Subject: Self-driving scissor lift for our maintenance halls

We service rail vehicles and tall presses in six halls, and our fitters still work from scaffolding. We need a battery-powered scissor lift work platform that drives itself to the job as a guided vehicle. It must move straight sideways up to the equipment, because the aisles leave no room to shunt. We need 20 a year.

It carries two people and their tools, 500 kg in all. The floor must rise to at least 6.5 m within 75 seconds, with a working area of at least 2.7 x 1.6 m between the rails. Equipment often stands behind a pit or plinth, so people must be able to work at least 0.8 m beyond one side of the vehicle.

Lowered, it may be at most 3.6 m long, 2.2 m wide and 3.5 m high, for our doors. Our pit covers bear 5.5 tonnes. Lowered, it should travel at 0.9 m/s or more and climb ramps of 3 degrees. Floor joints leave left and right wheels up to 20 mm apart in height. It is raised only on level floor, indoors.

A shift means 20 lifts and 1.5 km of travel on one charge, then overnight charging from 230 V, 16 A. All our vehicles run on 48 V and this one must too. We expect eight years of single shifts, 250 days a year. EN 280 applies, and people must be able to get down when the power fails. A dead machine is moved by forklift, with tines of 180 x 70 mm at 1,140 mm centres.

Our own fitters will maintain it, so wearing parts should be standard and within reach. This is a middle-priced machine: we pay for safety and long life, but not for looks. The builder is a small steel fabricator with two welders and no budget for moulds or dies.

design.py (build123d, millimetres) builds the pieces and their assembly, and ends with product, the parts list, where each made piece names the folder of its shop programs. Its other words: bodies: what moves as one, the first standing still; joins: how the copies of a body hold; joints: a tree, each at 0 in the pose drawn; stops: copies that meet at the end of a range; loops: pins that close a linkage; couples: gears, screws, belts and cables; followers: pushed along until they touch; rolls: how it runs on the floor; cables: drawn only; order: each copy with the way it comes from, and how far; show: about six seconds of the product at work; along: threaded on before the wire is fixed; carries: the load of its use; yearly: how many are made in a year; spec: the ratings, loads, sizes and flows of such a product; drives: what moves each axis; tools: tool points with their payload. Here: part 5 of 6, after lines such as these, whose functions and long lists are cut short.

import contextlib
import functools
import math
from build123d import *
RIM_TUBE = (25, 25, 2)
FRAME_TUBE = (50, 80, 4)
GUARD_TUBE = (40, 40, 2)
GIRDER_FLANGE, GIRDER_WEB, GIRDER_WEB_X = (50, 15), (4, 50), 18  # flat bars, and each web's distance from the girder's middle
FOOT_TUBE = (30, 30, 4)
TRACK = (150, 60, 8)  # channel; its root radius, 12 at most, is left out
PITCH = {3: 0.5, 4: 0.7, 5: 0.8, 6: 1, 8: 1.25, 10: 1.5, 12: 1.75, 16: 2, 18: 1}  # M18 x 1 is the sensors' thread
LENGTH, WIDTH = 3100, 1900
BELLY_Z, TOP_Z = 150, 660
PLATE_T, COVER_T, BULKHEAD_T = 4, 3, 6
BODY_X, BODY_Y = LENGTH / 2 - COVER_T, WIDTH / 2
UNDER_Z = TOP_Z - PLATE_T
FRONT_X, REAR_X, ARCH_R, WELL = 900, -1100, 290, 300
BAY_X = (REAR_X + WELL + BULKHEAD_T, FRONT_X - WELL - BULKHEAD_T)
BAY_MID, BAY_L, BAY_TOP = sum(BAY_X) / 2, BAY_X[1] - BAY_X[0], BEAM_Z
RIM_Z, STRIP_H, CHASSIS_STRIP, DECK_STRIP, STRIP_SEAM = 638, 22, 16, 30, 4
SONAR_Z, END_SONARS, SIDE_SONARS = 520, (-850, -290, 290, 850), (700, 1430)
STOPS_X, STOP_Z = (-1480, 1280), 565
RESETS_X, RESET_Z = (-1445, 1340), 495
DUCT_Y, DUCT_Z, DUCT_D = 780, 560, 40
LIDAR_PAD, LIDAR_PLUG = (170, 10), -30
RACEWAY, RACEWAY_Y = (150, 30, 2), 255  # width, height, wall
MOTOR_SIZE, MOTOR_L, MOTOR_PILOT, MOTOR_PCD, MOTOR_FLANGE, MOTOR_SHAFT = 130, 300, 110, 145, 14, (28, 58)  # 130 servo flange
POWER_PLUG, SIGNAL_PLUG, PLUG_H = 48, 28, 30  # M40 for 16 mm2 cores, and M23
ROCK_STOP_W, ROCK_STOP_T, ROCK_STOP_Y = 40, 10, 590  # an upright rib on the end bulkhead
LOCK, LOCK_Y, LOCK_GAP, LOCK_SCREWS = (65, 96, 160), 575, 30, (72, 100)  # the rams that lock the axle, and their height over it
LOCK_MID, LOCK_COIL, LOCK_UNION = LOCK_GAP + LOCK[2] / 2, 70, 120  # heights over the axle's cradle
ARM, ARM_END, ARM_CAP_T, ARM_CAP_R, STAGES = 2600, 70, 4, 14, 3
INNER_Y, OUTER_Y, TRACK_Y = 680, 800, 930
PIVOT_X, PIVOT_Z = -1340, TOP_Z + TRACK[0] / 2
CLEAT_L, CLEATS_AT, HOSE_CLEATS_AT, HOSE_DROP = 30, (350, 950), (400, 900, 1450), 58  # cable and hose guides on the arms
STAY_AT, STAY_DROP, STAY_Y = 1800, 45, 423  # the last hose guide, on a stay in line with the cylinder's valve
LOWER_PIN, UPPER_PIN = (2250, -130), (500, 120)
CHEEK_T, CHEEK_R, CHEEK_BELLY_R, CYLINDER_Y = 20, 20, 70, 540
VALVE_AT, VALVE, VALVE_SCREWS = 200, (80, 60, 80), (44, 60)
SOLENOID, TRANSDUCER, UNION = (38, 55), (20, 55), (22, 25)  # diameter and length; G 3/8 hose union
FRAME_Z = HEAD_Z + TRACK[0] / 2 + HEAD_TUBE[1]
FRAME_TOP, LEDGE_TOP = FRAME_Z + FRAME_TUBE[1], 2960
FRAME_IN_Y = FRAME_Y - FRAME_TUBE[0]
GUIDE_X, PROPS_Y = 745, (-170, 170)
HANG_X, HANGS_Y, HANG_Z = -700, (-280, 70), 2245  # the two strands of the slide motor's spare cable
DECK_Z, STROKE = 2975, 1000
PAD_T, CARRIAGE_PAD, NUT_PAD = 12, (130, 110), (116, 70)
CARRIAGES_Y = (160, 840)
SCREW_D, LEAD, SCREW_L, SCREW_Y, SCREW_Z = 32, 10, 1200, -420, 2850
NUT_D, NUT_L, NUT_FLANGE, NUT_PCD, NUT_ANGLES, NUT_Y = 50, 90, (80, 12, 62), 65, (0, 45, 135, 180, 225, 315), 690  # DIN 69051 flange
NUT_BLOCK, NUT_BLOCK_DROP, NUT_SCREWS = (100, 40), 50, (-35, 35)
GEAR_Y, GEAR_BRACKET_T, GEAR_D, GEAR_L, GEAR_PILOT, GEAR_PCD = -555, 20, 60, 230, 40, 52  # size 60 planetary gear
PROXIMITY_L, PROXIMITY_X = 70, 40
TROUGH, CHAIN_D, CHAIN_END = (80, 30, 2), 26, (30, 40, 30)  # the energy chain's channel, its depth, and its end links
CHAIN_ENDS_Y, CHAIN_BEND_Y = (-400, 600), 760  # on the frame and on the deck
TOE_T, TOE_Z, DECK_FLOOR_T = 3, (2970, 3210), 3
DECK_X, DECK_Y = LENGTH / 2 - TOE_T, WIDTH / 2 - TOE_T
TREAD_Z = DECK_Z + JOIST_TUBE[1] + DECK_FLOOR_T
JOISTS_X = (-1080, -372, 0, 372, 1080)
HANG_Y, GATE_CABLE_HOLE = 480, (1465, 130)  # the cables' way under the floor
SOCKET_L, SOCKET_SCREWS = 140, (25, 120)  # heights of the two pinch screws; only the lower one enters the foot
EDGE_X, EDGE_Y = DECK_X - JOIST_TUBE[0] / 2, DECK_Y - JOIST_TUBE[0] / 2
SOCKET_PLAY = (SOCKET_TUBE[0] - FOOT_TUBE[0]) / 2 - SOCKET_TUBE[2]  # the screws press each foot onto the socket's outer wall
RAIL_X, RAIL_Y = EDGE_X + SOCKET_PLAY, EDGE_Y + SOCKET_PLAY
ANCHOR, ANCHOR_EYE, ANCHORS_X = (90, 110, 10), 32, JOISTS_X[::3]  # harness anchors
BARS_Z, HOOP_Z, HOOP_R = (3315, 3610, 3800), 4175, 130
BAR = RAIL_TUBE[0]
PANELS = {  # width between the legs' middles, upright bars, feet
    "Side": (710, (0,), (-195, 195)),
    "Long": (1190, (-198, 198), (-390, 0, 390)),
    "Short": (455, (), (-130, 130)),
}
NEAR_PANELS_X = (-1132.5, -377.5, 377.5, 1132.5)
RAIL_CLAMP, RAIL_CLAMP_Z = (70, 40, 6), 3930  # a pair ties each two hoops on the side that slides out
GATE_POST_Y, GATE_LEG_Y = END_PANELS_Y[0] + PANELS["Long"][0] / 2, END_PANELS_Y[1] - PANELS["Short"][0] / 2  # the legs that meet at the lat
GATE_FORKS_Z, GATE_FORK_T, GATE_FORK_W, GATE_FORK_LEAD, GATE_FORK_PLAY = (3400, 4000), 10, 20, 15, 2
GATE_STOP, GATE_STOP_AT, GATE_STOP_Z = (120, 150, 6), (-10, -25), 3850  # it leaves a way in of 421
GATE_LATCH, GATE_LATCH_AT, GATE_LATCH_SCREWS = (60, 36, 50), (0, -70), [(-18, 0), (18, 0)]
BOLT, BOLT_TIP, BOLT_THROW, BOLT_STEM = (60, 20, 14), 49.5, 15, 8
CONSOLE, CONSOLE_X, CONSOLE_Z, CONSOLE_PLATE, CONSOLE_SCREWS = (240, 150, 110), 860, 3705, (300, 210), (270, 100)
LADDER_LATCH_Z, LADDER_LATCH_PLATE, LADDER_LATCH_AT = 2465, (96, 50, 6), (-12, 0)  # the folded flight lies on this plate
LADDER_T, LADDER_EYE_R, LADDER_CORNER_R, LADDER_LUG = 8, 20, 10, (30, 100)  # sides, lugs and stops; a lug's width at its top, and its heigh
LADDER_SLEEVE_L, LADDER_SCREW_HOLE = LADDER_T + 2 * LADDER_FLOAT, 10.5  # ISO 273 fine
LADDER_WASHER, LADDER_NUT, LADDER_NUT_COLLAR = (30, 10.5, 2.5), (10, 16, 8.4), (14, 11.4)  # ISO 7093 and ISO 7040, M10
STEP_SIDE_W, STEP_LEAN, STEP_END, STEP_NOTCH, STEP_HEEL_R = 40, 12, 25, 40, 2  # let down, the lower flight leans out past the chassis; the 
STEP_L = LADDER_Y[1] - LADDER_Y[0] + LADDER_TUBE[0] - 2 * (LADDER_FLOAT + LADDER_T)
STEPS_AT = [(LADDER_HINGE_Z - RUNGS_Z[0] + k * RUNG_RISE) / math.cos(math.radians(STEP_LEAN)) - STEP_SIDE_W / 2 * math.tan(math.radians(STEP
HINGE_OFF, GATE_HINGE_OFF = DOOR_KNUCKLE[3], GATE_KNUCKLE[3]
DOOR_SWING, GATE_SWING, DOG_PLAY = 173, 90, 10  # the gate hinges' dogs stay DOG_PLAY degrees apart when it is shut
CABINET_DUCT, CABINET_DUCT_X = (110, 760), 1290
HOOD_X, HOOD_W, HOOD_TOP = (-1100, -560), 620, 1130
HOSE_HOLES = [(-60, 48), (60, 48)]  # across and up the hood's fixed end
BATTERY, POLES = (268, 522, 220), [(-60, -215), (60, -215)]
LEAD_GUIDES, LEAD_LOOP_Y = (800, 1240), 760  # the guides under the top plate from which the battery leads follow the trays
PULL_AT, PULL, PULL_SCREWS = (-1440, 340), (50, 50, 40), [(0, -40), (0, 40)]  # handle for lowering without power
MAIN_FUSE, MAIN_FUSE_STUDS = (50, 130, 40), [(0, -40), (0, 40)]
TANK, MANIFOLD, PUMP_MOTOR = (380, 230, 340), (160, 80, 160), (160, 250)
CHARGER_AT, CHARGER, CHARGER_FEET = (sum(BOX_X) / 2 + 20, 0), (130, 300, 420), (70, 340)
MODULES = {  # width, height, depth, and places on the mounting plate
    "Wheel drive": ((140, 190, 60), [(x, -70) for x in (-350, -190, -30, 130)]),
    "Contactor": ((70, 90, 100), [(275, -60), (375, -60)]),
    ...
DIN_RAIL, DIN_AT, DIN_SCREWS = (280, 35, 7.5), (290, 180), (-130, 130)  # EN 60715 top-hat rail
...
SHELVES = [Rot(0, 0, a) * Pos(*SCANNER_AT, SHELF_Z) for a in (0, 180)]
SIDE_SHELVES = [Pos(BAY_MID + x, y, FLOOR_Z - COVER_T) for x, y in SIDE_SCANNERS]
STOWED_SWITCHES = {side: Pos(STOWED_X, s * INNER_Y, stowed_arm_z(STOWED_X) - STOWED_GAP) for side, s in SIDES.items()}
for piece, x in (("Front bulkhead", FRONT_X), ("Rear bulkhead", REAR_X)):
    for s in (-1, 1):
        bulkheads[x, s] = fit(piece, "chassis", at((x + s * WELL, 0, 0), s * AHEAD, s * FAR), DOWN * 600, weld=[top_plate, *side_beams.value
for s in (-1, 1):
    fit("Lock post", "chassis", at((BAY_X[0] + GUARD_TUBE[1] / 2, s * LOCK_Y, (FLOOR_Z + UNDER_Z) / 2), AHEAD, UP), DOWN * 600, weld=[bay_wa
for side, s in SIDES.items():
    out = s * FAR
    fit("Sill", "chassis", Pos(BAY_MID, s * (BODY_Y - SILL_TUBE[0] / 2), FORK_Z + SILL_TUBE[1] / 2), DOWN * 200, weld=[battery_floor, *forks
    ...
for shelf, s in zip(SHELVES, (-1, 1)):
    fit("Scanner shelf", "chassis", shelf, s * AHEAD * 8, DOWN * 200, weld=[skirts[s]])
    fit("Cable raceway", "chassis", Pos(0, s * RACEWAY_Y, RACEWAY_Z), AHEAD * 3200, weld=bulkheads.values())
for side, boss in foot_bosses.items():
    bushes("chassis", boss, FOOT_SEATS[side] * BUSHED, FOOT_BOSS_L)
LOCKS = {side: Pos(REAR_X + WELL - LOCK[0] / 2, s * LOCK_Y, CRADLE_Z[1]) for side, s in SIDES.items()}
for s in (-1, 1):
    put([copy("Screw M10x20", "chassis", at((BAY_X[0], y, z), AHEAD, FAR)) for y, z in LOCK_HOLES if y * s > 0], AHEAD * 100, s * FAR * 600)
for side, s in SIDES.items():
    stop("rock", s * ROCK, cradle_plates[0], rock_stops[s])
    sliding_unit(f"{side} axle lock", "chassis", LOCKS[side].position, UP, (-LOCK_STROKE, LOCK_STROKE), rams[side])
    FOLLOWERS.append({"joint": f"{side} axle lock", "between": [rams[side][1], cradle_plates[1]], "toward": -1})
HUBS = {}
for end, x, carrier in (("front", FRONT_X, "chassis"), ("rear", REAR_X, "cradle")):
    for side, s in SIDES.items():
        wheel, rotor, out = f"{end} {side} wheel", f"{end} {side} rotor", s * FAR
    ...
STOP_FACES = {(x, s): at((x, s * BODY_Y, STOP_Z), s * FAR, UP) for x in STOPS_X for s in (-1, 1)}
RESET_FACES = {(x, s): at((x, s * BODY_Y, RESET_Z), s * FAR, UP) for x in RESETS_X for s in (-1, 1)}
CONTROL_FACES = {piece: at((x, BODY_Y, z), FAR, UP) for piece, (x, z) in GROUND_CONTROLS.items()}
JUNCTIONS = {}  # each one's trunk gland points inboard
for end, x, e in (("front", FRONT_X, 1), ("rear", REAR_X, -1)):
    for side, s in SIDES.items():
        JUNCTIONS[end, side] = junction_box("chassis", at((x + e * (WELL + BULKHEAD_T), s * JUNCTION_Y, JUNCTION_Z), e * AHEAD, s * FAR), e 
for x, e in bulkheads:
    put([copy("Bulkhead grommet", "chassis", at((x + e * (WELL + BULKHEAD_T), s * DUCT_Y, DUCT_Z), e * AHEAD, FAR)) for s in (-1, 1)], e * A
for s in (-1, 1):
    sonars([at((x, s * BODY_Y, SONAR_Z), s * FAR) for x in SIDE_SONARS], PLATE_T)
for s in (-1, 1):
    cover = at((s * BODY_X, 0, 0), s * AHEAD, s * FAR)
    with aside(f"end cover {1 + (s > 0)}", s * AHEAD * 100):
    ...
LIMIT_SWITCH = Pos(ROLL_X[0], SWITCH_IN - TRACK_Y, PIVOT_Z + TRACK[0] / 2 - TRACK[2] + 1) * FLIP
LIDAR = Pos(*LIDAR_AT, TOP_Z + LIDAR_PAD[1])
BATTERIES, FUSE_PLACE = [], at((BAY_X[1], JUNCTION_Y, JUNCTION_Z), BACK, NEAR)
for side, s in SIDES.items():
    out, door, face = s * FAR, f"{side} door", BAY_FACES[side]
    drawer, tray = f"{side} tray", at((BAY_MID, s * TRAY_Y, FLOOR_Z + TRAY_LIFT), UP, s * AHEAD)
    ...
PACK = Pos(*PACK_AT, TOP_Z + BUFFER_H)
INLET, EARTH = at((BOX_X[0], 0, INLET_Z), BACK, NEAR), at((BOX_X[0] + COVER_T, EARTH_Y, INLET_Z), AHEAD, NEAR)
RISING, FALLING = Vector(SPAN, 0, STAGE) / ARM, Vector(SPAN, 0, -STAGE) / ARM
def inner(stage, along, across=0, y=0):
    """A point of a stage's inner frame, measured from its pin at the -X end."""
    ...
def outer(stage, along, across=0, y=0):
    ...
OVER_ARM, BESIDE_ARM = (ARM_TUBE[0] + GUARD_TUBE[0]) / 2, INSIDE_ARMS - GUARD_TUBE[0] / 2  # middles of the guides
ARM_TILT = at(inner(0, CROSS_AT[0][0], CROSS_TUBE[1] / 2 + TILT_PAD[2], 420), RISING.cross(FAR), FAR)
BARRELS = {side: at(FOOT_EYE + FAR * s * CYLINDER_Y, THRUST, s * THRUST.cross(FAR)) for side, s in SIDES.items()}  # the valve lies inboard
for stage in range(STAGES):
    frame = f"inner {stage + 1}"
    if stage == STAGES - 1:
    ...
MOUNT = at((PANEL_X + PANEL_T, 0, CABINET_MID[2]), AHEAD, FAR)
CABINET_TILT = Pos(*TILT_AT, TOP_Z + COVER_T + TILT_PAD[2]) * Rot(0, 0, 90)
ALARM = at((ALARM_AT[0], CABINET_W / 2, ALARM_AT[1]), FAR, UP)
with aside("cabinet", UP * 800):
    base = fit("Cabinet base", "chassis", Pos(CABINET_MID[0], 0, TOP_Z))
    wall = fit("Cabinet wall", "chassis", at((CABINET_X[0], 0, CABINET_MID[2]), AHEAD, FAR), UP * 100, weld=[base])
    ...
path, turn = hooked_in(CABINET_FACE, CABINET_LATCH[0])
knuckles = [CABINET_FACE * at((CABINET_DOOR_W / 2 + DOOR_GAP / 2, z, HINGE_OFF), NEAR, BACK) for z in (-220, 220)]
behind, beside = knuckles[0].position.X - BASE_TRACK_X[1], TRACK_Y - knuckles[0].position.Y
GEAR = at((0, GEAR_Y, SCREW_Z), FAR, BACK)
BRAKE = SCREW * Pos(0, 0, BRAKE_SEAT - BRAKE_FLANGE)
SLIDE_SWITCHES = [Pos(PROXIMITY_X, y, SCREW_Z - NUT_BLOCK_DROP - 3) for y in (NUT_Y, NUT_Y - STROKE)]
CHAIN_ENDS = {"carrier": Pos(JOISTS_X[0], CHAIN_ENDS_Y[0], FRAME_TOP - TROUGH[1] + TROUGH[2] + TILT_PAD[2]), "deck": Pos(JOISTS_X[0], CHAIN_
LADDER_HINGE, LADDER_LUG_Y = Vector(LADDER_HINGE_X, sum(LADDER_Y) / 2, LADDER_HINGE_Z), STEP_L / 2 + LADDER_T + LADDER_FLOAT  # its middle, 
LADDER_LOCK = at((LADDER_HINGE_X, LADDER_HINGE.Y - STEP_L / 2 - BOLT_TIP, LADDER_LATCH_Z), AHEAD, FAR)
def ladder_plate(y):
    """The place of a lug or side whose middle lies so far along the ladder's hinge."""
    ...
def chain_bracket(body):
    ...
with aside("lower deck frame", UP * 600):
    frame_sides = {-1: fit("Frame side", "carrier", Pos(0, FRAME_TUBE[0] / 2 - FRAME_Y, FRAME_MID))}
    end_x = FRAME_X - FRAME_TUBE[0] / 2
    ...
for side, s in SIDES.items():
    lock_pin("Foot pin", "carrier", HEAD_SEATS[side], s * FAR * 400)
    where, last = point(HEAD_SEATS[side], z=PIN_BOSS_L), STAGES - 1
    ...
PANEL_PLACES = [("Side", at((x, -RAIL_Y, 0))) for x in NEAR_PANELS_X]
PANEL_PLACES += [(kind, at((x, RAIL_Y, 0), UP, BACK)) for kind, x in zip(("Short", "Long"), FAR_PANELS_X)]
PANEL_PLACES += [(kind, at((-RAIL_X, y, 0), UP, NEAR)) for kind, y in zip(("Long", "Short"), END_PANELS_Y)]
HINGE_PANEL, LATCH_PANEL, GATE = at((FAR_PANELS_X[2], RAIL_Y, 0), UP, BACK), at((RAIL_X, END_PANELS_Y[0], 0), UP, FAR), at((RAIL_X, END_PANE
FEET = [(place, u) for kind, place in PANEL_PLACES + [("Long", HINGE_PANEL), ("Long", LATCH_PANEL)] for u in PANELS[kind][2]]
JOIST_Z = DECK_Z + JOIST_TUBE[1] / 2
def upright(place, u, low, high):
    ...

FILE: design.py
with aside("deck", UP * 400):
    deck_sides = [fit("Deck side", "deck", Pos(0, -EDGE_Y, JOIST_Z))]
    joists = {x: fit("Deck joist", "deck", at((x, 0, JOIST_Z), UP, FAR), UP * 200, weld=deck_sides) for x in (-EDGE_X, EDGE_X, *JOISTS_X)}
    girders, flange_rise = {}, (GIRDER_WEB[1] + GIRDER_FLANGE[1]) / 2
    for x in (-GUIDE_X, GUIDE_X):  # each is a box, built from its lower flange up
        flange = fit("Girder flange", "deck", at((x, 0, JOIST_Z - flange_rise), UP, FAR), UP * 200, weld=deck_sides)
        webs = [fit("Girder web", "deck", at((x + s * GIRDER_WEB_X, 0, JOIST_Z), UP, FAR), UP * 200, weld=[flange, *deck_sides]) for s in (-1, 1)]
        girders[x] = [flange, *webs, fit("Girder flange", "deck", at((x, 0, JOIST_Z + flange_rise), UP, FAR), UP * 200, weld=[*webs, *deck_sides])]
    deck_sides.append(fit("Deck side", "deck", Pos(0, EDGE_Y, JOIST_Z), UP * 200, weld=[*joists.values(), *girders[-GUIDE_X], *girders[GUIDE_X]]))
    for x in (-GUIDE_X, GUIDE_X):
        for y in CARRIAGES_Y:
            fit("Carriage pad", "deck", Pos(x, y, DECK_Z) * FLIP, DOWN * 100, weld=[girders[x][0]])
    fit("Nut pad", "deck", Pos(0, NUT_Y, DECK_Z - PAD_T), DOWN * 100, weld=[joists[0]])
    deck_floor = fit("Deck floor", "deck", Pos(0, 0, TREAD_Z - DECK_FLOOR_T), UP * 100, weld=[*deck_sides, *joists.values(), girders[-GUIDE_X][-1], girders[GUIDE_X][-1]])
    toe_z, strip_z = sum(TOE_Z) / 2, TOE_Z[0] + STRIP_H / 2
    end_boards = {s: fit("End toe board", "deck", at((s * DECK_X, 0, toe_z), s * AHEAD, FAR), s * AHEAD * 100, weld=[joists[s * EDGE_X], deck_floor]) for s in (-1, 1)}
    side_boards = {s: fit("Side toe board", "deck", at((0, s * DECK_Y, toe_z), s * FAR), s * FAR * 100, weld=[deck_sides[s > 0], deck_floor, *end_boards.values()]) for s in (-1, 1)}
    for place, u in FEET:
        inward = way(place, 0, 1, 0)
        board = end_boards[-round(inward.X)] if round(inward.X) else side_boards[-round(inward.Y)]
        fit("Rail socket", "deck", upright(place * Pos(0, SOCKET_PLAY), u, TREAD_Z, TREAD_Z + SOCKET_L), UP * 200, weld=[board, deck_floor])
    for x in ANCHORS_X:
        fit("Harness anchor", "deck", at((x + ANCHOR[2] / 2, DECK_Y, TREAD_Z), BACK, NEAR), UP * 200, weld=[side_boards[1], deck_floor])
    fit("Sensor pad", "deck", CHAIN_ENDS["deck"] * Pos(0, 0, -TILT_PAD[2]), DOWN * 100, weld=[joists[JOISTS_X[0]]])
    guide_liners("deck", [place for x in JOISTS_X[1:] if x for place in cable_guides("deck", joists[x], [(x, HANG_Y, DECK_Z - GUARD_TUBE[0] / 2)], AHEAD, DOWN)])
    put([copy("Sheet grommet", "deck", Pos(*hole, TREAD_Z)) for hole in (DECK_CABLE_HOLE, GATE_CABLE_HOLE)], UP * 30)
    chain_bracket("deck")
    for s in (-1, 1):
        for e in (-1, 1):
            fit("Deck side strip", "deck", at((e * (LENGTH + STRIP_SEAM) / 4, s * WIDTH / 2, strip_z), e * s * UP, e * AHEAD), s * FAR * 100, glue=[side_boards[s]])
        fit("Deck end strip", "deck", at((s * LENGTH / 2, 0, strip_z), UP, s * NEAR), s * AHEAD * 100, glue=[end_boards[s]])
screws("Screw M10x30", "deck", Pos(0, 0, DECK_Z), DECK_SCREWS, clear=100)
put([copy("Shoulder screw", "deck", Pos(x, NUT_Y, SCREW_Z + NUT_BLOCK_RISE)) for x in NUT_SCREWS], UP * 150)
put([copy("Floor plug", "deck", Pos(*p, TREAD_Z)) for p in ACCESS_HOLES], UP * 30)


def rail_panel(kind, body, place, *path, feet=True, stiffened=False):
    """Welded flat in a jig. Gives its hoop, its stiles and its bars."""
    width, uprights, links = PANELS[kind]
    lift, half = way(place, 0, 1, 0) * 100, BAR / 2
    bow = fit(f"{kind} hoop", body, place * at((0, 0, BARS_Z[2] - half), NEAR), *path)
    bars = {2: fit(f"{kind} bar", body, place * Pos(0, 0, BARS_Z[2]), lift, weld=[bow])}
    for u in uprights:
        fit("Upper upright", body, upright(place, u, BARS_Z[2], HOOP_Z), lift, weld=[bow, bars[2]])
    ties = [fit("Rail link", body, upright(place, u, *BARS_Z[1:]), lift, weld=[bars[2]]) for u in links]
    if stiffened:
        fit("Rail stiffener", body, place * Pos(sum(links[:2]) / 2, 0, BARS_Z[2] - BAR), lift, weld=[bars[2], *ties[:2]])
    bars[1] = fit(f"{kind} bar", body, place * Pos(0, 0, BARS_Z[1]), lift, weld=ties)
    stiles = [fit("Rail stile", body, upright(place, e * width / 2, *BARS_Z[:2]), lift, weld=[bars[1]]) for e in (-1, 1)]
    bars[0] = fit(f"{kind} bar", body, place * Pos(0, 0, BARS_Z[0]), lift, weld=stiles)
    for u in uprights:
        fit("Lower upright", body, upright(place, u, *BARS_Z[:2]), lift, weld=[bars[0], bars[1]])
    for u in links if feet else ():
        fit("Rail foot", body, upright(place, u, TREAD_Z, TREAD_Z + FOOT_L), lift, weld=[bars[0]])
    return bow, stiles, bars


for number, (kind, place) in enumerate(PANEL_PLACES, 1):
    with aside(f"rail panel {number}", UP * 1300):
        rail_panel(kind, "deck", place, stiffened=number in (1, len(NEAR_PANELS_X)))
CONSOLE_FACE = at((CONSOLE_X, RAIL_Y - BAR / 2 - PLATE_T, CONSOLE_Z), NEAR)
with aside("rail panel with the console", UP * 1300):
    post, post_stiles, bars = rail_panel("Long", "deck", HINGE_PANEL)
    console_plate = fit("Console plate", "deck", CONSOLE_FACE * Pos(0, 0, -PLATE_T), NEAR * 100, weld=[bars[1], bars[2]])
    clinch_nuts("Small clinch nut", "deck", console_plate, CONSOLE_FACE * Pos(0, 0, -PLATE_T) * FLIP, grid(*CONSOLE_SCREWS))
GATE_PLATE = at((RAIL_X + BAR / 2 + GATE_STOP[2], (GATE_POST_Y + GATE_LEG_Y) / 2, GATE_STOP_Z), BACK, FAR)
GATE_SWITCH, GATE_LOCK = GATE_PLATE * Pos(GATE_SWITCH_AT, 0, GATE_STOP[2]), GATE_PLATE * Pos(*GATE_LATCH_AT, GATE_STOP[2])
with aside("rail panel with the gate's stop", UP * 1300):
    bow, _, _ = rail_panel("Long", "deck", LATCH_PANEL, stiffened=True)
    gate_stop = fit("Gate stop", "deck", GATE_PLATE, AHEAD * 100, weld=[bow])
for place, u in FEET:
    for kind, height, tip in zip(("Screw M8x35", "Screw M8x10"), SOCKET_SCREWS, (FOOT_TUBE[2] - BAR / 2, BAR / 2)):
        screws(kind, "deck", place * at((u, tip + screw_length(kind), TREAD_Z + height), FAR), [(0, 0)])
# Two persons on one of these panels, 2 x 500 N, bend its feet with 130 MPa, and the slide's 1130 N on a corner with 190
for left, right in zip(NEAR_PANELS_X, NEAR_PANELS_X[1:]):
    outside, inside = (at(((left + right) / 2, s * BAR / 2 - RAIL_Y, RAIL_CLAMP_Z), s * FAR) for s in (-1, 1))
    for face in (outside, inside):
        fit("Rail clamp", "deck", face, way(face) * 50)
    screws("Screw M6x55", "deck", outside * Pos(0, 0, RAIL_CLAMP[2]), [(0, 0)])
    fit("Clamp nut", "deck", inside * Pos(0, 0, RAIL_CLAMP[2]), FAR * 30)
# The shut gate ties the two panels: 2 x 500 N on either put 1 kN on a fork and on a hinge, and draw the gate only the forks' play along its stop and bolt
with aside("gate", BACK * 200):
    gate_hoop, gate_stiles, _ = rail_panel("Short", "gate", GATE, feet=False)
    for z, leg in zip(GATE_FORKS_Z, (gate_stiles[0], gate_hoop)):
        fit("Gate fork", "gate", at((RAIL_X, GATE_LEG_Y, z), UP, FAR), BACK * 100, weld=[leg])
knuckles = [Pos(RAIL_X - BAR / 2 - GATE_HINGE_OFF, RAIL_Y - BAR / 2 - GATE_HINGE_OFF, z) for z in (BARS_Z[0] + 70, HOOP_Z - HOOP_R - 70)]
pair = hinges("Gate", "deck", "gate", knuckles, [post_stiles[0], post], [gate_stiles[1], gate_hoop], (BACK + NEAR) * 50)
fit("Gate switch", "deck", GATE_SWITCH, BACK * 100)
screws("Screw M4x20", "deck", GATE_SWITCH * Pos(0, 0, FLAT_SWITCH[2]), [(0, y) for y in FLAT_SWITCH_SCREWS])
slam_latch = put([copy("Gate latch", "deck", GATE_LOCK), copy("Gate bolt", "gate latch", GATE_LOCK)], BACK * 100)
screws("Screw M6x16", "deck", GATE_LOCK * FLIP * Pos(0, 0, GATE_STOP[2]), GATE_LATCH_SCREWS)
put([copy("Console", "deck", CONSOLE_FACE), copy("Console stop", "deck", CONSOLE_FACE * at((85, CONSOLE[1] / 2, CONSOLE[2] * 0.6), FAR))], NEAR * 200)
screws("Screw M6x12", "deck", CONSOLE_FACE * Pos(0, 0, 3), grid(*CONSOLE_SCREWS))
sliding_unit("gate latch", "deck", point(GATE_LOCK, z=BOLT_Z + BOLT[2] / 2), NEAR, (0, BOLT_THROW), slam_latch)
joint("gate", "hinge", "deck", "gate", knuckles[0].position, DOWN, (0, GATE_SWING), holds_by=pair, after={"gate latch": BOLT_THROW})  # the hinges' springs slam it
stop("gate", 0, gate_hoop, gate_stop)
stop("gate", GATE_SWING, *pair)

# ---- The ladder's lower flight turns on two greased sleeves, which the screws clamp to the lugs. Let down, it hangs on its heels, clear of the chassis at every height of the lift

with aside("lower flight", AHEAD * 100):
    step_sides = [fit("Step side", "ladder", ladder_plate(-(STEP_L + LADDER_T) / 2))]
    step_rungs = [fit("Step rung", "ladder", Pos(LADDER_HINGE + (STEP_SIDE_W / 2, 0, along)) * Rot(0, STEP_LEAN, 90), FAR * 50, weld=step_sides) for along in STEPS_AT]
    step_sides.append(fit("Step side", "ladder", ladder_plate((STEP_L + LADDER_T) / 2), FAR * 50, weld=step_rungs))
for s in (-1, 1):
    seat = at(LADDER_HINGE + FAR * s * LADDER_LUG_Y, -s * FAR)
    fit("Ladder sleeve", "carrier", seat, way(seat) * 30)
    screws("Screw M10x35", "carrier", seat * FLIP * Pos(0, 0, LADDER_T), [(0, 0)])
    for piece, z in (("Ladder washer", 0), ("Ladder nut", LADDER_WASHER[2])):
        fit(piece, "carrier", seat * Pos(0, 0, LADDER_SLEEVE_L + z), way(seat) * 30)
ladder_latch = put([copy("Ladder latch", "carrier", LADDER_LOCK), copy("Ladder bolt", "ladder latch", LADDER_LOCK)], AHEAD * 100)
screws("Screw M6x16", "carrier", LADDER_LOCK * FLIP * Pos(0, 0, LADDER_LATCH_PLATE[2]), GATE_LATCH_SCREWS)
sliding_unit("ladder latch", "carrier", point(LADDER_LOCK, z=BOLT_Z + BOLT[2] / 2), NEAR, (0, BOLT_THROW), ladder_latch)
joint("ladder", "hinge", "carrier", "ladder", LADDER_HINGE, FAR, (0, 180 - STEP_LEAN), holds_by=[ladder_latch[1], step_sides[0]], after={"ladder latch": BOLT_THROW})
stop("ladder", 0, step_sides[0], latch_plate)
stop("ladder", 180 - STEP_LEAN, step_sides[0], ladder_stops[0])

#
# 48 V, 300 Ah, 400 A: four batteries in series > 400 A fuse in the bay > isolator > main contactor > fuse bar; back by the minus bar. It is 95 mm2 up to every branch's fuse.
#     Precharge: a relay and 10 ohm, across the main contactor, charge the drives for a second before it closes; it opens after they have stopped.
#     Wheel motors: each on its drive, behind a 100 A fuse of the bar, 25 mm2. A drive takes 75 A, and is limited to 90 A, so that all four and the converter take 370 A.
#         The motor's 80 A, and 240 A peak at low speed, flow only in its own lead: 4 x 16 mm2 and a brake pair, on M40 plugs. Each has an encoder lead.
#     Pump motor: 110 A and 140 A peak, through a 200 A fuse and the pump contactor, 50 mm2. It is off while the wheels drive.
#     Charger: 230 V 16 A from the inlet, whose earth also goes to a stud in the box; 50 A through an 80 A fuse to the battery's side of the isolator, and the minus bar, 16 mm2.
#         Its interlock contact, on a lead of its own, tells board and safety controller that mains is plugged in, which bars travel.
# 24 V, 20 A: isolator > 20 A control fuse, 4 mm2 > converter > standby supply > the isolator's second pole > fused terminals. With 48 V lost, the standby supply still brings the deck in and down.
#     Its enable loop runs through the isolator's auxiliary contact and the key selector's second contact: with either off, its output is dead and its own battery is cut off.
#     Slide: terminals > two slide contactors in series > slide cable > the power stage of the motor's built-in drive, 3.5 A and 7 A peak. Its logic and encoder stay on the deck cable.
#         The screw's brake, 1.25 A, hangs on the drive's brake output behind the same contactors, and closes whenever the slide stands or they drop.
#     Controller board: its outputs switch the lift, lowering and holding valves and the pump contactor; the alarm sounds with the holding valves.
#         Its inputs read the ultrasonic sensors, the limit, slide and gate switches, the key selector, the sprung lift switch, the charger and the near cylinder's pressure.
#         Before the arms close on a hand, the board halts the descent until the joystick is moved again, as EN 280 asks.
#     Navigation computer with the lidar; radio receiver; scanners; tilt sensors. Each of the five junction boxes gathers the leads near it into one trunk to the terminals.
#     CAN is one line: board, 120 ohm > the four drives > safety controller > terminals, with computer, radio and tilt sensors > slide motor > console, 120 ohm.
# Safety controller, two channels; its outputs switch precharge, main contactor, the drives' safe torque off, the axle locks, the alarm, the supply of the board's outputs,
#     and one slide contactor on each channel, whose mirror contacts it reads back.
#     Five stop buttons in series: the slide contactors drop at once; the drives ramp down, then torque and main contactor drop. All five brakes close, the pump stops
#         and the holding valves shut. Reset on chassis or console.
#     Four scanners, each on inputs of its own with fields switched by speed and heading, and the chassis' edges: they stop travel only, which resumes when the way is clear.
#     The deck's edges stop travel and drop the slide contactors; to slide in, these close again only while reset and enabling switch are held. Lowering stays free.
#     Stowed: a safety switch under each base arm, each on a channel and a trunk of its own; they let go within 30 mm of lift. Stowed needs both, and the arm's inclinometer
#         less than 6 degrees above the cabinet's, as a 3 degree ramp alone takes it from 5 to 8; if the three disagree for a second, the machine counts as raised until it is mended.
#     Raised, the axle locks are shut, and the wheels' encoders, each on a lead from its drive, are watched for 0.22 m/s and ramps of 0.5 m/s2.
#     Off the slide's inner switch, at which the slide's encoder is zeroed, or tilted, there is no travel. Stowed, the tilt limit is 5 degrees. Over 1 degree the lift can't be raised, only lowered.
#     Load: the sum of both cylinders' pressures and the arms' angle give it, also at rest. Over 500 kg the alarm sounds and lift, outward slide and travel are barred.
#         The two pressures differ in use, 159 and 77 bar with the laden deck out. Only one under a tenth of the sum, when raised, is a fault: it bars lifting, and never lowering.
# Oil: tank > pump > relief and lift valves > two hoses > holding valves, which pass freely upward > cylinders. Each holding valve is bolted on its cylinder's port, with
#     the transducer and a 175 bar relief on the cylinder's side of its seat, and a flow limiter that stays wide open under 10 l/min: with a burst hose the deck sinks a third faster than usual.
#     To lower, both holding valves open, so that the hoses join the cylinders at one pressure, and the oil returns through the manifold's one 15 l/min flow regulator
#     and the lowering valve, which is open without current. Without power, the handle opens both holding valves by two pull cables.
#     With a dead pump the platform is hoisted to set the props; the cylinders then draw their oil through the lowering valve.

PLUS, MINUS, POWER, ENCODER, SIGNAL, SENSOR, HOSE = "red rubber", "black rubber", "#ff7a10 rubber", "#6a3d9a rubber", "grey rubber", "#ff7a10 rubber", "black rubber"
BEND = 4  # diameters


def cable(diameter, finish, *route):
    """route: corners, each fast to the body that was named last (at first the chassis)."""
    bodies, corners, body = [], [], "chassis"
    for item in route:
        if isinstance(item, str):
            body = item
        else:
            bodies.append(body)
            corners.append(Vector(item))
    legs = [b - a for a, b in zip(corners, corners[1:])]
    needs = [0] + [BEND * diameter * math.tan(math.radians(a.get_angle(b)) / 2) for a, b in zip(legs, legs[1:])] + [0]
    room = [min(1, (leg.length - 1) / max(a + b, 1)) for leg, a, b in zip(legs, needs, needs[1:])]
    through = [(bodies[0], corners[0], legs[0])]
    for k in range(1, len(legs)):
        cut = max(needs[k] * min(room[k - 1], room[k]), 1)
        through += [(bodies[k], corners[k] - legs[k - 1].normalized() * cut, legs[k - 1]), (bodies[k], corners[k] + legs[k].normalized() * cut, legs[k])]
    through.append((bodies[-1], corners[-1], legs[-1]))
    CABLES.append({"d": diameter, "finish": finish, "through": [[body, listed(spot), listed(heading.normalized())] for body, spot, heading in through]})


def lead_out(place, tip, reach):
    """From a plug along its place's Z."""
    return point(place, *tip), point(place, *tip) + way(place) * reach


def stud(name, spot, which=0, height=12):
    return point(MOUNT, *shifted(MODULES[name][1][which], [spot])[0], MODULES[name][0][2] + height)


def din_top(name, u=0, v=0):
    (_, height, depth), x = DIN_UNITS[name]
    return point(MOUNT, DIN_AT[0] + x + u, DIN_AT[1] + v, depth if abs(v) < height / 4 else depth * 0.7)


def before(terminal, x):
    return Vector(x, terminal.Y, terminal.Z), terminal


def patch(diameter, finish, start, end, x):
    """Between two terminals on the mounting plate, in a plane in front of them."""
    cable(diameter, finish, *before(start, x)[::-1], *before(end, x))


RISER_X, RISER_Z, OVERHEAD_Z = CABINET_DUCT_X + 30, TOP_Z + 60, 540
LAYERS = range(RISER_X + 25, RISER_X + 170, 20)  # planes in front of the modules
LANES = {"deck": 16, "trunk": 11, "charger": 9, "pump": 14, "battery": 18, "rear encoder": 8, "rear motor": 22, "front encoder": 8, "front motor": 22}  # side by side in each raceway
terminals_left = iter([din_top("Terminal row", u, v) for v in (-34, -15, 0, 15, 34) for u in range(-38, 39, 15)])
ports_left = {name: iter(enumerate(JUNCTION_PORTS)) for name in JUNCTIONS}
MINUS_BAR, PLUS_BAR = ([stud(name, spot) for spot in BUS_STUDS] for name in ("Bus bar", "Fuse bar"))  # the fuse bar: four ways of 100 A, two of 10 A, and two bare studs
CHARGER_FUSE, CONTROL_FUSE, PUMP_FUSE, ISOLATOR = ([stud(name, spot) for spot in TWO_STUDS] for name in ("Charger fuse", "Control fuse", "Pump fuse", "Isolator"))
MAIN_CONTACTOR, PUMP_CONTACTOR = ([stud("Contactor", spot, which) for spot in TWO_STUDS] for which in (0, 1))
CONVERTER, STANDBY = ([stud(name, spot) for spot in CONVERTER_STUDS] for name in ("Converter", "Standby supply"))
PRECHARGE = [stud("Precharge unit", spot) for spot in PRECHARGE_STUDS]
SLIDE_CONTACTORS = [[stud("Slide contactor", spot, which) for spot in SLIDE_STUDS] for which in (0, 1)]
ISOLATOR_24, ISOLATOR_AUX = ([stud("Isolator", spot) for spot in spots] for spots in (CONTROL_POLE, AUXILIARY))
COMPUTER = [stud("Navigation computer", spot) for spot in COMPUTER_PLUGS]
BOARD_TOP = {name: point(MOUNT, *shifted(BOARD_AT, [spot])[0], STANDOFF + BOARD[2] + 9) for name, spot in BOARD_PLUGS.items()}


def lane(name, s, x, z=None):
    inboard = list(LANES.values())[:list(LANES).index(name)]
    return Vector(x, s * (RACEWAY_Y - RACEWAY[0] / 2 + 5 + sum(inboard) + 1.5 * len(inboard) + LANES[name] / 2), z or RACEWAY_Z + RACEWAY[2] + 0.5 + LANES[name] / 2)


def riser(name, s, terminal, x=None):
    """From the raceway's front end up into the cabinet, and by the plane x to the terminal."""
    return lane(name, s, RISER_X), lane(name, s, RISER_X, RISER_Z if x else terminal.Z), *(before(terminal, x) if x else [terminal])


def port(name):
    k, spot = next(ports_left[name])
    return lead_out(JUNCTIONS[name], (*spot, JUNCTION[2] + 12), 30 + 2 * k)[::-1]


def trunk(name, reach):
    tip = point(JUNCTIONS[name], -JUNCTION[0] / 2 - 20, 0, JUNCTION[2] / 2)
    return tip, tip - way(JUNCTIONS[name], 1, 0, 0) * reach


def duct(end, side, rise=0):
    """Through the end bulkhead's grommet, and on to the junction box behind it."""
    x, e = (FRONT_X, 1) if end == "front" else (REAR_X, -1)
    return (x + e * (WELL + 70), SIDES[side] * DUCT_Y, DUCT_Z + rise), *port((end, side))


def tray_loop(post):
    """From a battery's post outboard, and round into line with the guide beside the tray: 700 of lead, of which the drawn-out tray needs 560."""
    y, guide_x = math.copysign(LEAD_LOOP_Y, post.Y), BAY_MID + math.copysign(LEAD_GUIDES[0] / 2, post.X - BAY_MID)
    return [post, post + UP * 75], [Vector(post.X, y, post.Z + 75), Vector(guide_x, y, UNDER_Z - GUARD_TUBE[1] / 2)]


# ---- 48 V

POSTS = {side: sorted((point(place, *pole, BATTERY[2] + POLE_H) for place in BATTERIES for pole in POLES if place.position.Y * s > 0), key=lambda post: post.X) for side, s in SIDES.items()}
for side, (_, start, end, _) in POSTS.items():
    cable(18, MINUS, f"{side} tray", start, start + UP * 75, end + UP * 75, end)
(near_end, near_loop), (far_end, far_loop) = (tray_loop(POSTS[side][0]) for side in SIDES)
cable(18, MINUS, "near tray", *near_end, "chassis", *near_loop, *far_loop[::-1], "far tray", *far_end[::-1])
(near_end, near_loop), (far_end, far_loop) = (tray_loop(POSTS[side][3]) for side in SIDES)
guide_x, _, guide_z = far_loop[1]
cable(18, MINUS, "near tray", *near_end, "chassis", *near_loop, lane("battery", -1, guide_x, guide_z), lane("battery", -1, guide_x + 220), *riser("battery", -1, MINUS_BAR[4]))
fuse_out, fuse_in = (point(FUSE_PLACE, *spot, MAIN_FUSE[2] + 12) for spot in MAIN_FUSE_STUDS)
cable(18, PLUS, "far tray", *far_end, "chassis", *far_loop, *((guide_x, fuse_in.Y - 140, z) for z in (guide_z, fuse_in.Z)), fuse_in + BACK * 130, fuse_in)
turn = fuse_out + BACK * 100
cable(18, PLUS, fuse_out, turn, turn + NEAR * 220, (turn.X, turn.Y - 220, OVERHEAD_Z), lane("battery", 1, turn.X, OVERHEAD_Z), lane("battery", 1, turn.X + 220), *riser("battery", 1, ISOLATOR[0], LAYERS[3]))
for s, finish, charger_end, pump_end in ((1, PLUS, (CHARGER_FUSE[1],), (PUMP_CONTACTOR[1], LAYERS[3])), (-1, MINUS, (MINUS_BAR[6],), (MINUS_BAR[5],))):
    gland = Vector(CHARGER_AT[0], CHARGER_GLANDS[1 + (s > 0)], TOP_Z + CHARGER[2] + 20)
    hole = Vector(*CABLE_HOLES["charger"], 0) + FAR * s * 7
    cable(9, finish, gland, gland + UP * 45, hole + UP * (gland.Z + 45), hole + UP * OVERHEAD_Z, lane("charger", s, hole.X + 100, OVERHEAD_Z), lane("charger", s, hole.X + 300), *riser("charger", s, *charger_end))
    terminal = point(PACK, PUMP_STUDS_X[s > 0], PUMP_MOTOR_Y - PUMP_MOTOR[1] + 50, PACK_AXIS + PUMP_MOTOR[0] / 2 + 20)
    hole = Vector(*CABLE_HOLES["pump"], 0) + FAR * s * 8
    cable(14, finish, terminal, terminal + UP * 60, hole + UP * (terminal.Z + 60), hole + UP * OVERHEAD_Z, lane("pump", s, hole.X + 120, OVERHEAD_Z), lane("pump", s, hole.X + 300), *riser("pump", s, *pump_end))
gland = Vector(CHARGER_AT[0], CHARGER_GLANDS[0], TOP_Z + CHARGER[2] + 20)
tip, clear = lead_out(INLET, (0, 0, -25), -37)  # the mains lead hangs in a loop, so that the box lifts clear
cable(9, MINUS, tip, clear, (clear.X, 0, RISER_Z), (clear.X, gland.Y, RISER_Z), (clear.X, gland.Y, gland.Z + 45), gland + UP * 45, gland)
lug = point(EARTH, LUG_L, 0, LUG_BARREL / 2 + 0.2)
cable(3.5, "green rubber", *lead_out(INLET, (-12, 0, -25), -30), lug + NEAR * 40, lug)
patch(18, PLUS, CHARGER_FUSE[0], ISOLATOR[0], LAYERS[0])
patch(18, PLUS, ISOLATOR[1], MAIN_CONTACTOR[0], LAYERS[2])
patch(18, PLUS, MAIN_CONTACTOR[1], PLUS_BAR[7], LAYERS[3])
patch(18, PLUS, PLUS_BAR[6], PUMP_FUSE[0], LAYERS[4])
patch(14, PLUS, PUMP_FUSE[1], PUMP_CONTACTOR[0], LAYERS[4])
patch(18, PLUS, ISOLATOR[1], CONTROL_FUSE[1], LAYERS[1])
patch(5, PLUS, CONTROL_FUSE[0], PRECHARGE[1], LAYERS[5])
patch(5, PLUS, PRECHARGE[0], PLUS_BAR[5], LAYERS[5])
patch(5, PLUS, CONTROL_FUSE[0], CONVERTER[1], LAYERS[6])
patch(5, MINUS, MINUS_BAR[7], CONVERTER[0], LAYERS[6])
for k, (end, side) in enumerate((end, side) for side in SIDES for end in ("rear", "front")):
    s, hub, carrier = SIDES[side], HUBS[end, side], "cradle" if end == "rear" else "chassis"
    for name, finish, along, socket, x in ((f"{end} motor", POWER, MOTOR_PLUGS[0], DRIVE_SOCKET, LAYERS[2]), (f"{end} encoder", ENCODER, MOTOR_PLUGS[1], DRIVE_PLUGS[1], LAYERS[0])):
        plug = point(hub, 0, MOTOR_SIZE / 2 + PLUG_H, along)
        cable(LANES[name], finish, carrier, plug, (plug.X, plug.Y, OVERHEAD_Z - 20), "chassis", lane(name, s, plug.X + 110, OVERHEAD_Z - 30), lane(name, s, plug.X + 270), *riser(name, s, stud("Wheel drive", socket, k), x))
    patch(11, MINUS, MINUS_BAR[k], stud("Wheel drive", DRIVE_STUDS[0], k), LAYERS[4])
    patch(11, PLUS, PLUS_BAR[k], stud("Wheel drive", DRIVE_STUDS[1], k), LAYERS[5])
    patch(6, ENCODER, stud("Wheel drive", DRIVE_PLUGS[2], k), din_top("Safety controller", 20 * k - 30), LAYERS[1])
    patch(7, SIGNAL, stud("Wheel drive", DRIVE_PLUGS[3], k), stud("Wheel drive", DRIVE_PLUGS[0], k + 1) if k < 3 else din_top("Safety controller", -25, -35), RISER_X + 10 * (k == 3))

# ---- 24 V and signals in the cabinet

for pole, finish in enumerate((MINUS, PLUS)):
    patch(5, finish, CONVERTER[2 + pole], STANDBY[pole], LAYERS[0])
patch(5, MINUS, STANDBY[2], next(terminals_left), LAYERS[5])
patch(5, PLUS, STANDBY[3], ISOLATOR_24[0], LAYERS[6])
patch(5, PLUS, ISOLATOR_24[1], next(terminals_left), LAYERS[5])
patch(5, SIGNAL, stud("Standby supply", STANDBY_ENABLE), ISOLATOR_AUX[0], LAYERS[7])
patch(5, SIGNAL, ISOLATOR_AUX[1], next(terminals_left), LAYERS[6])  # on to the key selector
patch(9, POWER, next(terminals_left), SLIDE_CONTACTORS[0][0], LAYERS[0])
patch(9, POWER, SLIDE_CONTACTORS[0][1], SLIDE_CONTACTORS[1][1], LAYERS[0])
for (*_, coil), u in zip(SLIDE_CONTACTORS, (18, 36)):
    patch(5, SIGNAL, coil, din_top("Safety controller", u, -35), LAYERS[2])
patch(7, SIGNAL, din_top("Safety controller", 0, -35), next(terminals_left), LAYERS[3])  # CAN, on from the drives
patch(7, SIGNAL, BOARD_TOP["bus"], stud("Wheel drive", DRIVE_PLUGS[0], 0), RISER_X)
for diameter, start, x in ((7, BOARD_TOP["supply"], LAYERS[1]), (9, BOARD_TOP["outputs"], LAYERS[2]), (9, BOARD_TOP["sonars"], LAYERS[3]), (9, BOARD_TOP["switches"], LAYERS[4]),
                           (7, COMPUTER[3], LAYERS[1]), (9, din_top("Safety controller", 0, 35), LAYERS[2]), (5, din_top("Radio receiver"), LAYERS[0]), (5, PRECHARGE[2], LAYERS[1]),
                           *((5, stud("Contactor", (25, 0), which, 0), LAYERS[0]) for which in (0, 1))):
    patch(diameter, SIGNAL, start, next(terminals_left), x)
tip, clear = lead_out(ALARM, (0, 0, -43), -40)
cable(5, SIGNAL, tip, clear, *before(next(terminals_left), tip.X + 15))
tip = point(CABINET_TILT, 0, TILT[1] / 2 + 14, 14)
cable(5, SIGNAL, tip, tip + BACK * 30, *before(next(terminals_left), tip.X - 30))
tip, clear = lead_out(LIDAR, (LIDAR_PLUG, 0, -16), -100)
cable(7, ENCODER, tip, clear, (RISER_X - 25, -355, clear.Z), (RISER_X - 25, -355, RISER_Z), (LAYERS[2], -355, RISER_Z + 60), *before(COMPUTER[0], LAYERS[2]))

# ---- Chassis sensors, by the junction boxes

for side, s in SIDES.items():
    out = s * FAR
    tip, clear = trunk(("front", side), 70)
    cable(11, SIGNAL, tip, clear, (RISER_X, s * 355, clear.Z), (RISER_X, s * 355, RISER_Z), (LAYERS[7], s * 300, RISER_Z + 150), *before(next(terminals_left), LAYERS[7]))
    tip, clear = trunk(("rear", side), 70)
    cable(11, SIGNAL, tip, clear, lane("trunk", s, RACEWAY_X[0] - 70), *riser("trunk", s, next(terminals_left), LAYERS[6]))
    for end, e in (("front", 1), ("rear", -1)):
        box = end, side
        for faces, places in ((STOP_FACES, STOPS_X), (RESET_FACES, RESETS_X)):
            cable(5, SENSOR, *lead_out(faces[places[e > 0], s], (0, 0, -PLATE_T - 43), -60), *port(box))
        for y in END_SONARS:
            if y * s > 0:
                tip = Vector(e * (BODY_X + COVER_T - 42), y, SONAR_Z)
                cable(5, SENSOR, tip, tip - AHEAD * e * 30, *port(box))
        if e == -s:
            cable(5, SENSOR, *lead_out(SHELVES[s > 0], (0, 0, 16), 80), *port(box))
            tip, clear = lead_out(SIDE_SHELVES[s > 0], (0, 0, 16), 50)
            wall_x = BAY_X[e > 0] - e * 40
            cable(5, SENSOR, tip, clear, (wall_x, s * DUCT_Y, clear.Z), (wall_x, s * DUCT_Y, DUCT_Z - 7), *duct(*box, -7))
    well, corner = (Vector(x, s * (BODY_Y - 42), SONAR_Z) for x in SIDE_SONARS)
    cable(5, SENSOR, well, well - out * 40, (well.X + 30, s * DUCT_Y, DUCT_Z), *duct("front", side))
    cable(5, SENSOR, corner, corner - out * 40, *port(("front", side)))
    coil, clear = (point(LOCKS[side], -LOCK[0] / 2 - SOLENOID[1] - reach, 0, LOCK_COIL) for reach in (0, 40))
    cable(5, SENSOR, coil, clear, *((REAR_X - WELL + ROCK_STOP_W + 20, y, DUCT_Z) for y in (coil.Y, s * DUCT_Y)), *duct("rear", side))
near_union, far_union = (point(place, -LOCK[0] / 2 - UNION[1], 0, LOCK_UNION) for place in LOCKS.values())
cable(14, HOSE, near_union, near_union + BACK * 70, far_union + BACK * 70, far_union)
for face in CONTROL_FACES.values():
    cable(5, SENSOR, *lead_out(face, (0, 0, -PLATE_T - 43), -60), *port(("front", "far")))
tip, clear = lead_out(LIMIT_SWITCH, (0, 0, -PROXIMITY_L - 12), -22)
hole, flange_y = Vector(*CABLE_HOLES["limit switch"], 0), TRACK[1] + 4 - TRACK_Y
cable(5, SENSOR, tip, clear, clear + BACK * 45, (tip.X - 60, tip.Y, TOP_Z + TRACK[0] + 20), (hole.X, flange_y, TOP_Z + TRACK[0] + 20), (hole.X, flange_y, RISER_Z), hole + UP * (TOP_Z + 20), hole + UP * (UNDER_Z - 30),
      (BAY_X[1] - 120, hole.Y, UNDER_Z - 30), (BAY_X[1] - 40, -DUCT_Y, DUCT_Z + 7), *duct("front", "near", 7))
for side, place in STOWED_SWITCHES.items():
    tip, s = point(place, z=-PROXIMITY_L - 12), SIDES[side]
    cable(5, SENSOR, tip, (tip.X, tip.Y, DUCT_Z - 7), (tip.X, s * (DUCT_Y - 7), DUCT_Z - 7), *duct("front", side, -7))
for k, x in enumerate(SOLENOIDS_X):
    tip, clear = lead_out(PACK, (x, MANIFOLD_Y, PACK_AXIS + MANIFOLD[2] / 2 + 60), 30)
    hole, y = Vector(*CABLE_HOLES["pump"], 0) + AHEAD * (24 * k - 12), -RACEWAY_Y - 8 * k
    cable(5, SENSOR, tip, clear, hole + UP * clear.Z, hole + UP * (OVERHEAD_Z + 30), (hole.X - 50, y, OVERHEAD_Z + 30), (RACEWAY_X[0] - 40, y, OVERHEAD_Z + 30), *port(("rear", "near")))
gland, hole, y = Vector(CHARGER_AT[0], CHARGER_GLANDS[3], TOP_Z + CHARGER[2] + 20), Vector(*CABLE_HOLES["charger"], 0) + AHEAD * 11, 8 - RACEWAY_Y
cable(5, SENSOR, gland, gland + UP * 25, hole + UP * (gland.Z + 25), hole + UP * (OVERHEAD_Z + 30), (hole.X, y, OVERHEAD_Z + 30), (RACEWAY_X[0] - 40, y, OVERHEAD_Z + 30), *port(("rear", "near")))

# ---- Safety edges: each ring is linked from strip to strip, and runs from its lead to an end resistor at the open corner


def edge_links(body, corners, z):
    for x, y in corners:
        start, end = Vector(x - math.copysign(40, x), y, z), Vector(x, y - math.copysign(40, y), z)
        cable(3, MINUS, body, start, start + UP * 13, (x, y, z + 13), end + UP * 13, end)


rear_near, rear_far, *front = grid(2 * (BODY_X + RIM_TUBE[0]) + CHASSIS_STRIP, WIDTH + 2 * RIM_TUBE[0] + CHASSIS_STRIP)
edge_links("chassis", [rear_near, *front], RIM_Z + STRIP_H / 2)
hole = Vector(*CABLE_HOLES["safety edge"], 0)
cable(4, MINUS, (rear_far[0], hole.Y, RIM_Z + STRIP_H / 2), (rear_far[0], hole.Y, TOP_Z + 15), hole + UP * (TOP_Z + 15), hole + UP * OVERHEAD_Z, *port(("rear", "far")))
edge_links("deck", grid(LENGTH + DECK_STRIP, WIDTH + DECK_STRIP)[:3], TOE_Z[0] + STRIP_H)
for s in (-1, 1):
    start, end = (Vector(x, s * (WIDTH + DECK_STRIP) / 2, TOE_Z[0] + STRIP_H) for x in (-20, 20))
    cable(3, MINUS, "deck", start, start + UP * 13, end + UP * 13, end)

# ---- Up the first inner frame: hoses G 3/8 for 330 bar, the holding valves' leads and pull cables, and the arm's tilt sensor

HOSE_LOOP, HOSE_TURN = [(-110, -105), (-14, -105)], -27  # from the lower cylinder pin: along and across the arm; and along the barrel


def to_arm(side, offset):
    """From the rear junction box up through the top plate beside the fixed pivot."""
    hole = Vector(*shifted(CABLE_HOLES[f"{side} arm"], [offset])[0], 0)
    return *port(("rear", side))[::-1], (RACEWAY_X[0] - 40, hole.Y, OVERHEAD_Z), hole + UP * OVERHEAD_Z, hole + UP * PIVOT_Z


def to_valve(side, start, across, outward, barrel_y):
    """Through the arm's guides and the stay's, in a free loop under the cylinder's pin, and up across that pin's axis: the barrel's swing takes no length."""
    s = SIDES[side]
    guided = [(start, BESIDE_ARM), (HOSE_CLEATS_AT[-1] + 80, BESIDE_ARM), (STAY_AT - 70, STAY_Y), (STAY_AT + 70, STAY_Y)]
    return ("inner 1", *(inner(0, along, across - HOSE_DROP, s * (y + outward)) for along, y in guided),
            *(inner(0, *spot, s * (CYLINDER_Y - barrel_y)) for spot in shifted(LOWER_PIN, HOSE_LOOP)), f"{side} barrel", point(BARRELS[side], 0, barrel_y, HOSE_TURN))


def to_valve_top(side, across, x, y):
    """Beside the hose, then past the valve's inboard face and down onto a plug on its top."""
    beside, top = VALVE_Y + VALVE[2] + 32 + across, VALVE_TOP + SOLENOID[1]
    return *to_valve(side, 115, across, -11, beside), point(BARRELS[side], 0, beside, top + 35 + across), *lead_out(BARRELS[side], (x, y, top), 35 + across)[::-1]


for (side, s), union_y, (hood_y, hood_z) in zip(SIDES.items(), UNIONS_Y, HOSE_HOLES):
    union, low = point(PACK, -MANIFOLD[0] / 2 - UNION[1], MANIFOLD_Y + union_y, UNION_Z), Vector(0, hood_y, TOP_Z + hood_z)
    cable(17, HOSE, union, union + BACK * 50, low + AHEAD * (HOOD_X[0] + 55), low + AHEAD * (HOOD_X[0] - 10), (PIVOT_X + 90, hood_y, TOP_Z + 12),
          *to_valve(side, 80, 0, 6, PORT_Y), point(BARRELS[side], 0, PORT_Y, VALVE_FOOT - UNION[1]))
    cable(5, SENSOR, *to_arm(side, (10, s * 6)), *to_valve_top(side, -8, 0, PORT_Y))
    cable(5, SENSOR, *to_arm(side, (11, 0)), *to_valve_top(side, 0, 0, TRANSDUCER_Y))
    outlet = Vector(PULL_AT[0] + PULL[0] / 2, PULL_AT[1] + s * 10, TOP_Z + 32)
    across = [outlet + AHEAD * 140] + [(outlet.X + 140, -outlet.Y, outlet.Z)] * (s < 0)
    cable(5, HOSE, outlet, *across, *to_valve_top(side, 8, s * 12, PORT_Y))
tip = point(ARM_TILT, 0, TILT[1] / 2 + 14, 14)
cable(5, SENSOR, *to_arm("far", (10, -6)), "inner 1", inner(0, 0, 70, tip.Y + 20), tip - RISING * 40, tip)

# ---- Deck cable: 24 V, CAN, the stop loop and the deck's switches. Slide cable: the switched 24 V in 2 x 2.5 mm2. They lie on the far arms and turn over each pivot in a slack loop


def up_the_stack(s, terminal, offset, beside):
    """From the cabinet by the raceway on side s, and through the arms' guides; beside shifts it toward one of their corners."""
    hole, over = Vector(*shifted(CABLE_HOLES["far arm"], [offset])[0], 0), OVER_ARM + beside
    inner_y, outer_y = INNER_Y - beside, OUTER_Y + beside
    route = [*riser("deck", s, terminal, LAYERS[4])[::-1], lane("deck", s, REAR_X + 100), lane("deck", s, REAR_X - 100, OVERHEAD_Z), hole + UP * OVERHEAD_Z, hole + UP * (PIVOT_Z + 100 + beside)]
    for stage in range(STAGES):
        route += [f"inner {stage + 1}", inner(stage, -150 if stage else 50, over, inner_y), inner(stage, CLEATS_AT[1] + 100, over, inner_y),
                  *(inner(stage, ARM / 2 + 150 + 2 * beside, OVER_ARM + 15 - beside, y) for y in (inner_y - 5, outer_y + 5)),
                  f"outer {stage + 1} far", outer(stage, CLEATS_AT[1] + 100, over, outer_y), outer(stage, -150 if stage < STAGES - 1 else 170 - beside, over, outer_y)]
    return *route, outer(STAGES - 1, 190 - beside, over + 25, 580), "carrier"


tip, clear = trunk("deck", 80)
cable(LANES["deck"], POWER, *up_the_stack(1, next(terminals_left), (-6, 0), 0), (clear.X, 300, FRAME_Z - 25), clear, tip)
gland, over_gland = lead_out(JUNCTIONS["deck"], (*JUNCTION_PORTS[-3], JUNCTION[2] + 12), 50)
cable(9, POWER, *up_the_stack(-1, SLIDE_CONTACTORS[1][0], (1, 11), 9), (clear.X - 14, 300, FRAME_Z - 25), (clear.X - 14, gland.Y, over_gland.Z), over_gland, gland)

# ---- Slide and deck

tip = point(GEAR, GEAR_D / 2 + 25, 0, 50 - GEAR_L)
clear, gland = port("deck")
down, up = (Vector(HANG_X, y, gland.Z) for y in HANGS_Y)  # both strands hang from the frame, so that the slide leaves their loop as it is
cable(10, MINUS, "carrier", tip, tip + BACK * 200, down, (HANG_X, down.Y, HANG_Z), (HANG_X, up.Y, HANG_Z), up, (gland.X, up.Y, up.Z), gland + FAR * 60 + UP * 75, gland + UP * 75, gland)
for place in SLIDE_SWITCHES:
    tip, below = lead_out(place, (0, 0, -PROXIMITY_L - 12), -70)
    clear, gland = port("deck")
    beside = Vector(gland.X, DECK_JUNCTION[1] - JUNCTION_PLATE[1] / 2 - 20, 0)
    cable(5, SENSOR, "carrier", tip, below, beside + UP * below.Z, beside + UP * clear.Z, clear, gland)
tip, beside = lead_out(BRAKE * BRAKE_LEAD, (0, 0, 5), 40)
clear, gland = port("deck")
tied = Vector(-GUIDE_X - FRAME_TUBE[0] / 2 - 4, FRAME_IN_Y - 4, FRAME_TOP + 10)  # along the frame's side, and its cross tube
cable(5, SENSOR, "carrier", tip, beside, (beside.X, tied.Y, tied.Z), tied, (tied.X, PROPS_Y[1] - 50, tied.Z), (tied.X, gland.Y, clear.Z), clear, gland)
gland = point(JUNCTIONS["deck"], *JUNCTION_PORTS[-2], JUNCTION[2] + 12)

console, spare, edge_plug = (point(CONSOLE_FACE, x, -CONSOLE[1] / 2 - 25, CONSOLE[2] / 2) for x in CONSOLE_PLUGS)
UNDER_DECK, TIED_X = DECK_Z - 11, RAIL_X - BAR / 2 - 4
(fixed_in, fixed_end), (moving_out, moving_end) = ([point(place, 0, e * CHAIN_END[1] / 2, CHAIN_END[2] / 2) for e in (-1, 1)] for place in CHAIN_ENDS.values())
cable(12, MINUS, "carrier", gland, gland + UP * 100, (fixed_in.X + 100, gland.Y - 60, gland.Z + 100), fixed_in + Vector(100, -120, 100), fixed_in + NEAR * 120, fixed_in)
cable(CHAIN_D, "black plastic", "carrier", fixed_end, "deck", *((end.X, CHAIN_BEND_Y, end.Z) for end in (fixed_end, moving_end)), moving_end)
cable(12, MINUS, "deck", moving_out, (moving_out.X, HANG_Y, UNDER_DECK), (CONSOLE_X, HANG_Y, UNDER_DECK), (console.X, console.Y, UNDER_DECK), console)
tip, up = Vector(JOISTS_X[-1] + 70, (WIDTH + DECK_STRIP) / 2, TOE_Z[0]), Vector(console.X, console.Y + 11, 0)
cable(4, MINUS, "deck", tip, tip + DOWN * 18, (tip.X, up.Y, tip.Z - 18), up + UP * UNDER_DECK, up + UP * (edge_plug.Z - 120), edge_plug + DOWN * 50, edge_plug)
tip, down, up = point(GATE_SWITCH, 0, FLAT_SWITCH[1] / 2, FLAT_SWITCH[2] / 2), Vector(*GATE_CABLE_HOLE, 0), Vector(console.X + 11, console.Y, 0)
cable(5, SENSOR, "deck", tip, tip + DOWN * 50, (TIED_X, down.Y, tip.Z - 50), (TIED_X, down.Y, BARS_Z[0] - BAR), down + UP * (TREAD_Z + SOCKET_L), down + UP * UNDER_DECK, (JOISTS_X[-1] + 120, HANG_Y, UNDER_DECK),
      (JOISTS_X[-1] - 120, HANG_Y, UNDER_DECK), up + UP * UNDER_DECK, up + UP * (spare.Z - 120), spare + DOWN * 50, spare)


# ======== What each piece is

ORANGE = "#ff7a10 paint"
S235, S355, C45, ALLOY = "mild steel S235", "structural steel S355", "steel C45", "alloy steel 42CrMo4"  # the last is bought quenched and tempered
MADE = [  # material, finish, pieces
    (S355, ORANGE, ["Arm", "Base arm", "Top arm", "Cross tube", "Lower cheek", "Upper cheek", "Pin boss", "Bush boss", "Foot boss", "Foot lug", "Hanger", "Pivot ear", "Near base track", "Far base track", "Top track",
                    "Front carrier", "Rear carrier", "Cradle plate", "Rock stop", "Front bulkhead", "Rear bulkhead", "Side beam", "End beam", "Fork pocket", "Head beam", "Frame side", "Frame cross", "Guide beam",
                    "Deck side", "Deck joist", "Girder flange", "Girder web", "Track backing", "Service prop", "Screw bed", "Nut pad", "Stop pad", "Door stile", "Cylinder beam", "Cylinder lug", "Prop ear",
                    "Rail socket", "Rail foot", "Side hoop", "Long hoop", "Short hoop", "Side bar", "Long bar", "Short bar", "Upper upright", "Lower upright", "Rail stile", "Rail link", "Rail stiffener",
                    "Ladder lug", "Ladder stop", "Step side", "Step rung"]),
    (S235, ORANGE, ["Top plate", "Near skirt", "Far skirt", "Sill", "Battery floor", "Side rim", "End rim", "End cover", "Scanner shelf", "Rest post", "Track stop",
                    "Switch guard", "Battery door", "Door rib", "Door stop", "Striker", "Screw pad", "Tray handle", "Coupling guard", "Battery tray", "Battery strap", "Cabinet wall",
                    "Cabinet roof", "Cabinet base", "Cabinet door", "Panel bar", "Hood shell", "Hood end", "Charger shell", "Charger end", "Charger front", "Sensor pad", "Arm cap", "Keeper",
                    "Roller spacer", "Hose stay", "Long spacer", "Short spacer", "Cable guide", "Cable raceway", "Lidar pad", "Battery stop", "Junction plate", "Harness anchor",
                    "Frame post", "Frame ledge", "Tie plate", "Left bracket", "Right bracket", "Far bracket", "Guide prop", "Rail seat", "Guard bar", "Ladder rail", "Ladder rung",
                    "Carriage pad", "Deck floor", "Side toe board", "End toe board", "Gate stop", "Console plate", "Runner bearer", "Lock post", "Chain trough",
                    "Floor rib", "Switch shelf", "Hood lid", "Head beam cap", "Frame cap", "Rail clamp", "Gate fork", "Ladder latch plate"]),
    (S235, "zinc steel", ["Fixed block", "Floating block", "Roller washer", "Bearing ring", "Motor bracket", "Nut block", "Ladder sleeve"]),
    ("aluminium 6061-T6", "aluminium", ["Mounting plate"]),
    ("acetal (POM)", "black plastic", ["Wear ring"]),
    (C45, "blackened steel", ["Track roller"]),
    (ALLOY, ORANGE, ["Pivot pin"]),
    (ALLOY, "blackened steel", ["Foot pin", "Roller pin", "Top roller pin", "Cylinder pin"]),
    ("rubber EPDM", "black rubber", ["Strap pad"]),
    ("FR4", "green", ["Controller board"]),
]


def thread(size, start, end, male=False, pitch=None):
    return {"male": male, "d": size, "pitch": pitch or PITCH[size], "from": list(start), "to": list(end)}


def tapped(size, points, start, end):
    return [thread(size, (*p, start), (*p, end)) for p in points]


def tapped_in(size, face, points, depth):
    return [thread(size, listed(point(face.location, *p)), listed(point(face.location, *p, -depth))) for p in points]


def unit(name, material, finish, grams, threads=()):
    return {"bought": name, "material": material, "finish": finish, "grams": grams, **({"threads": list(threads)} if threads else {})}
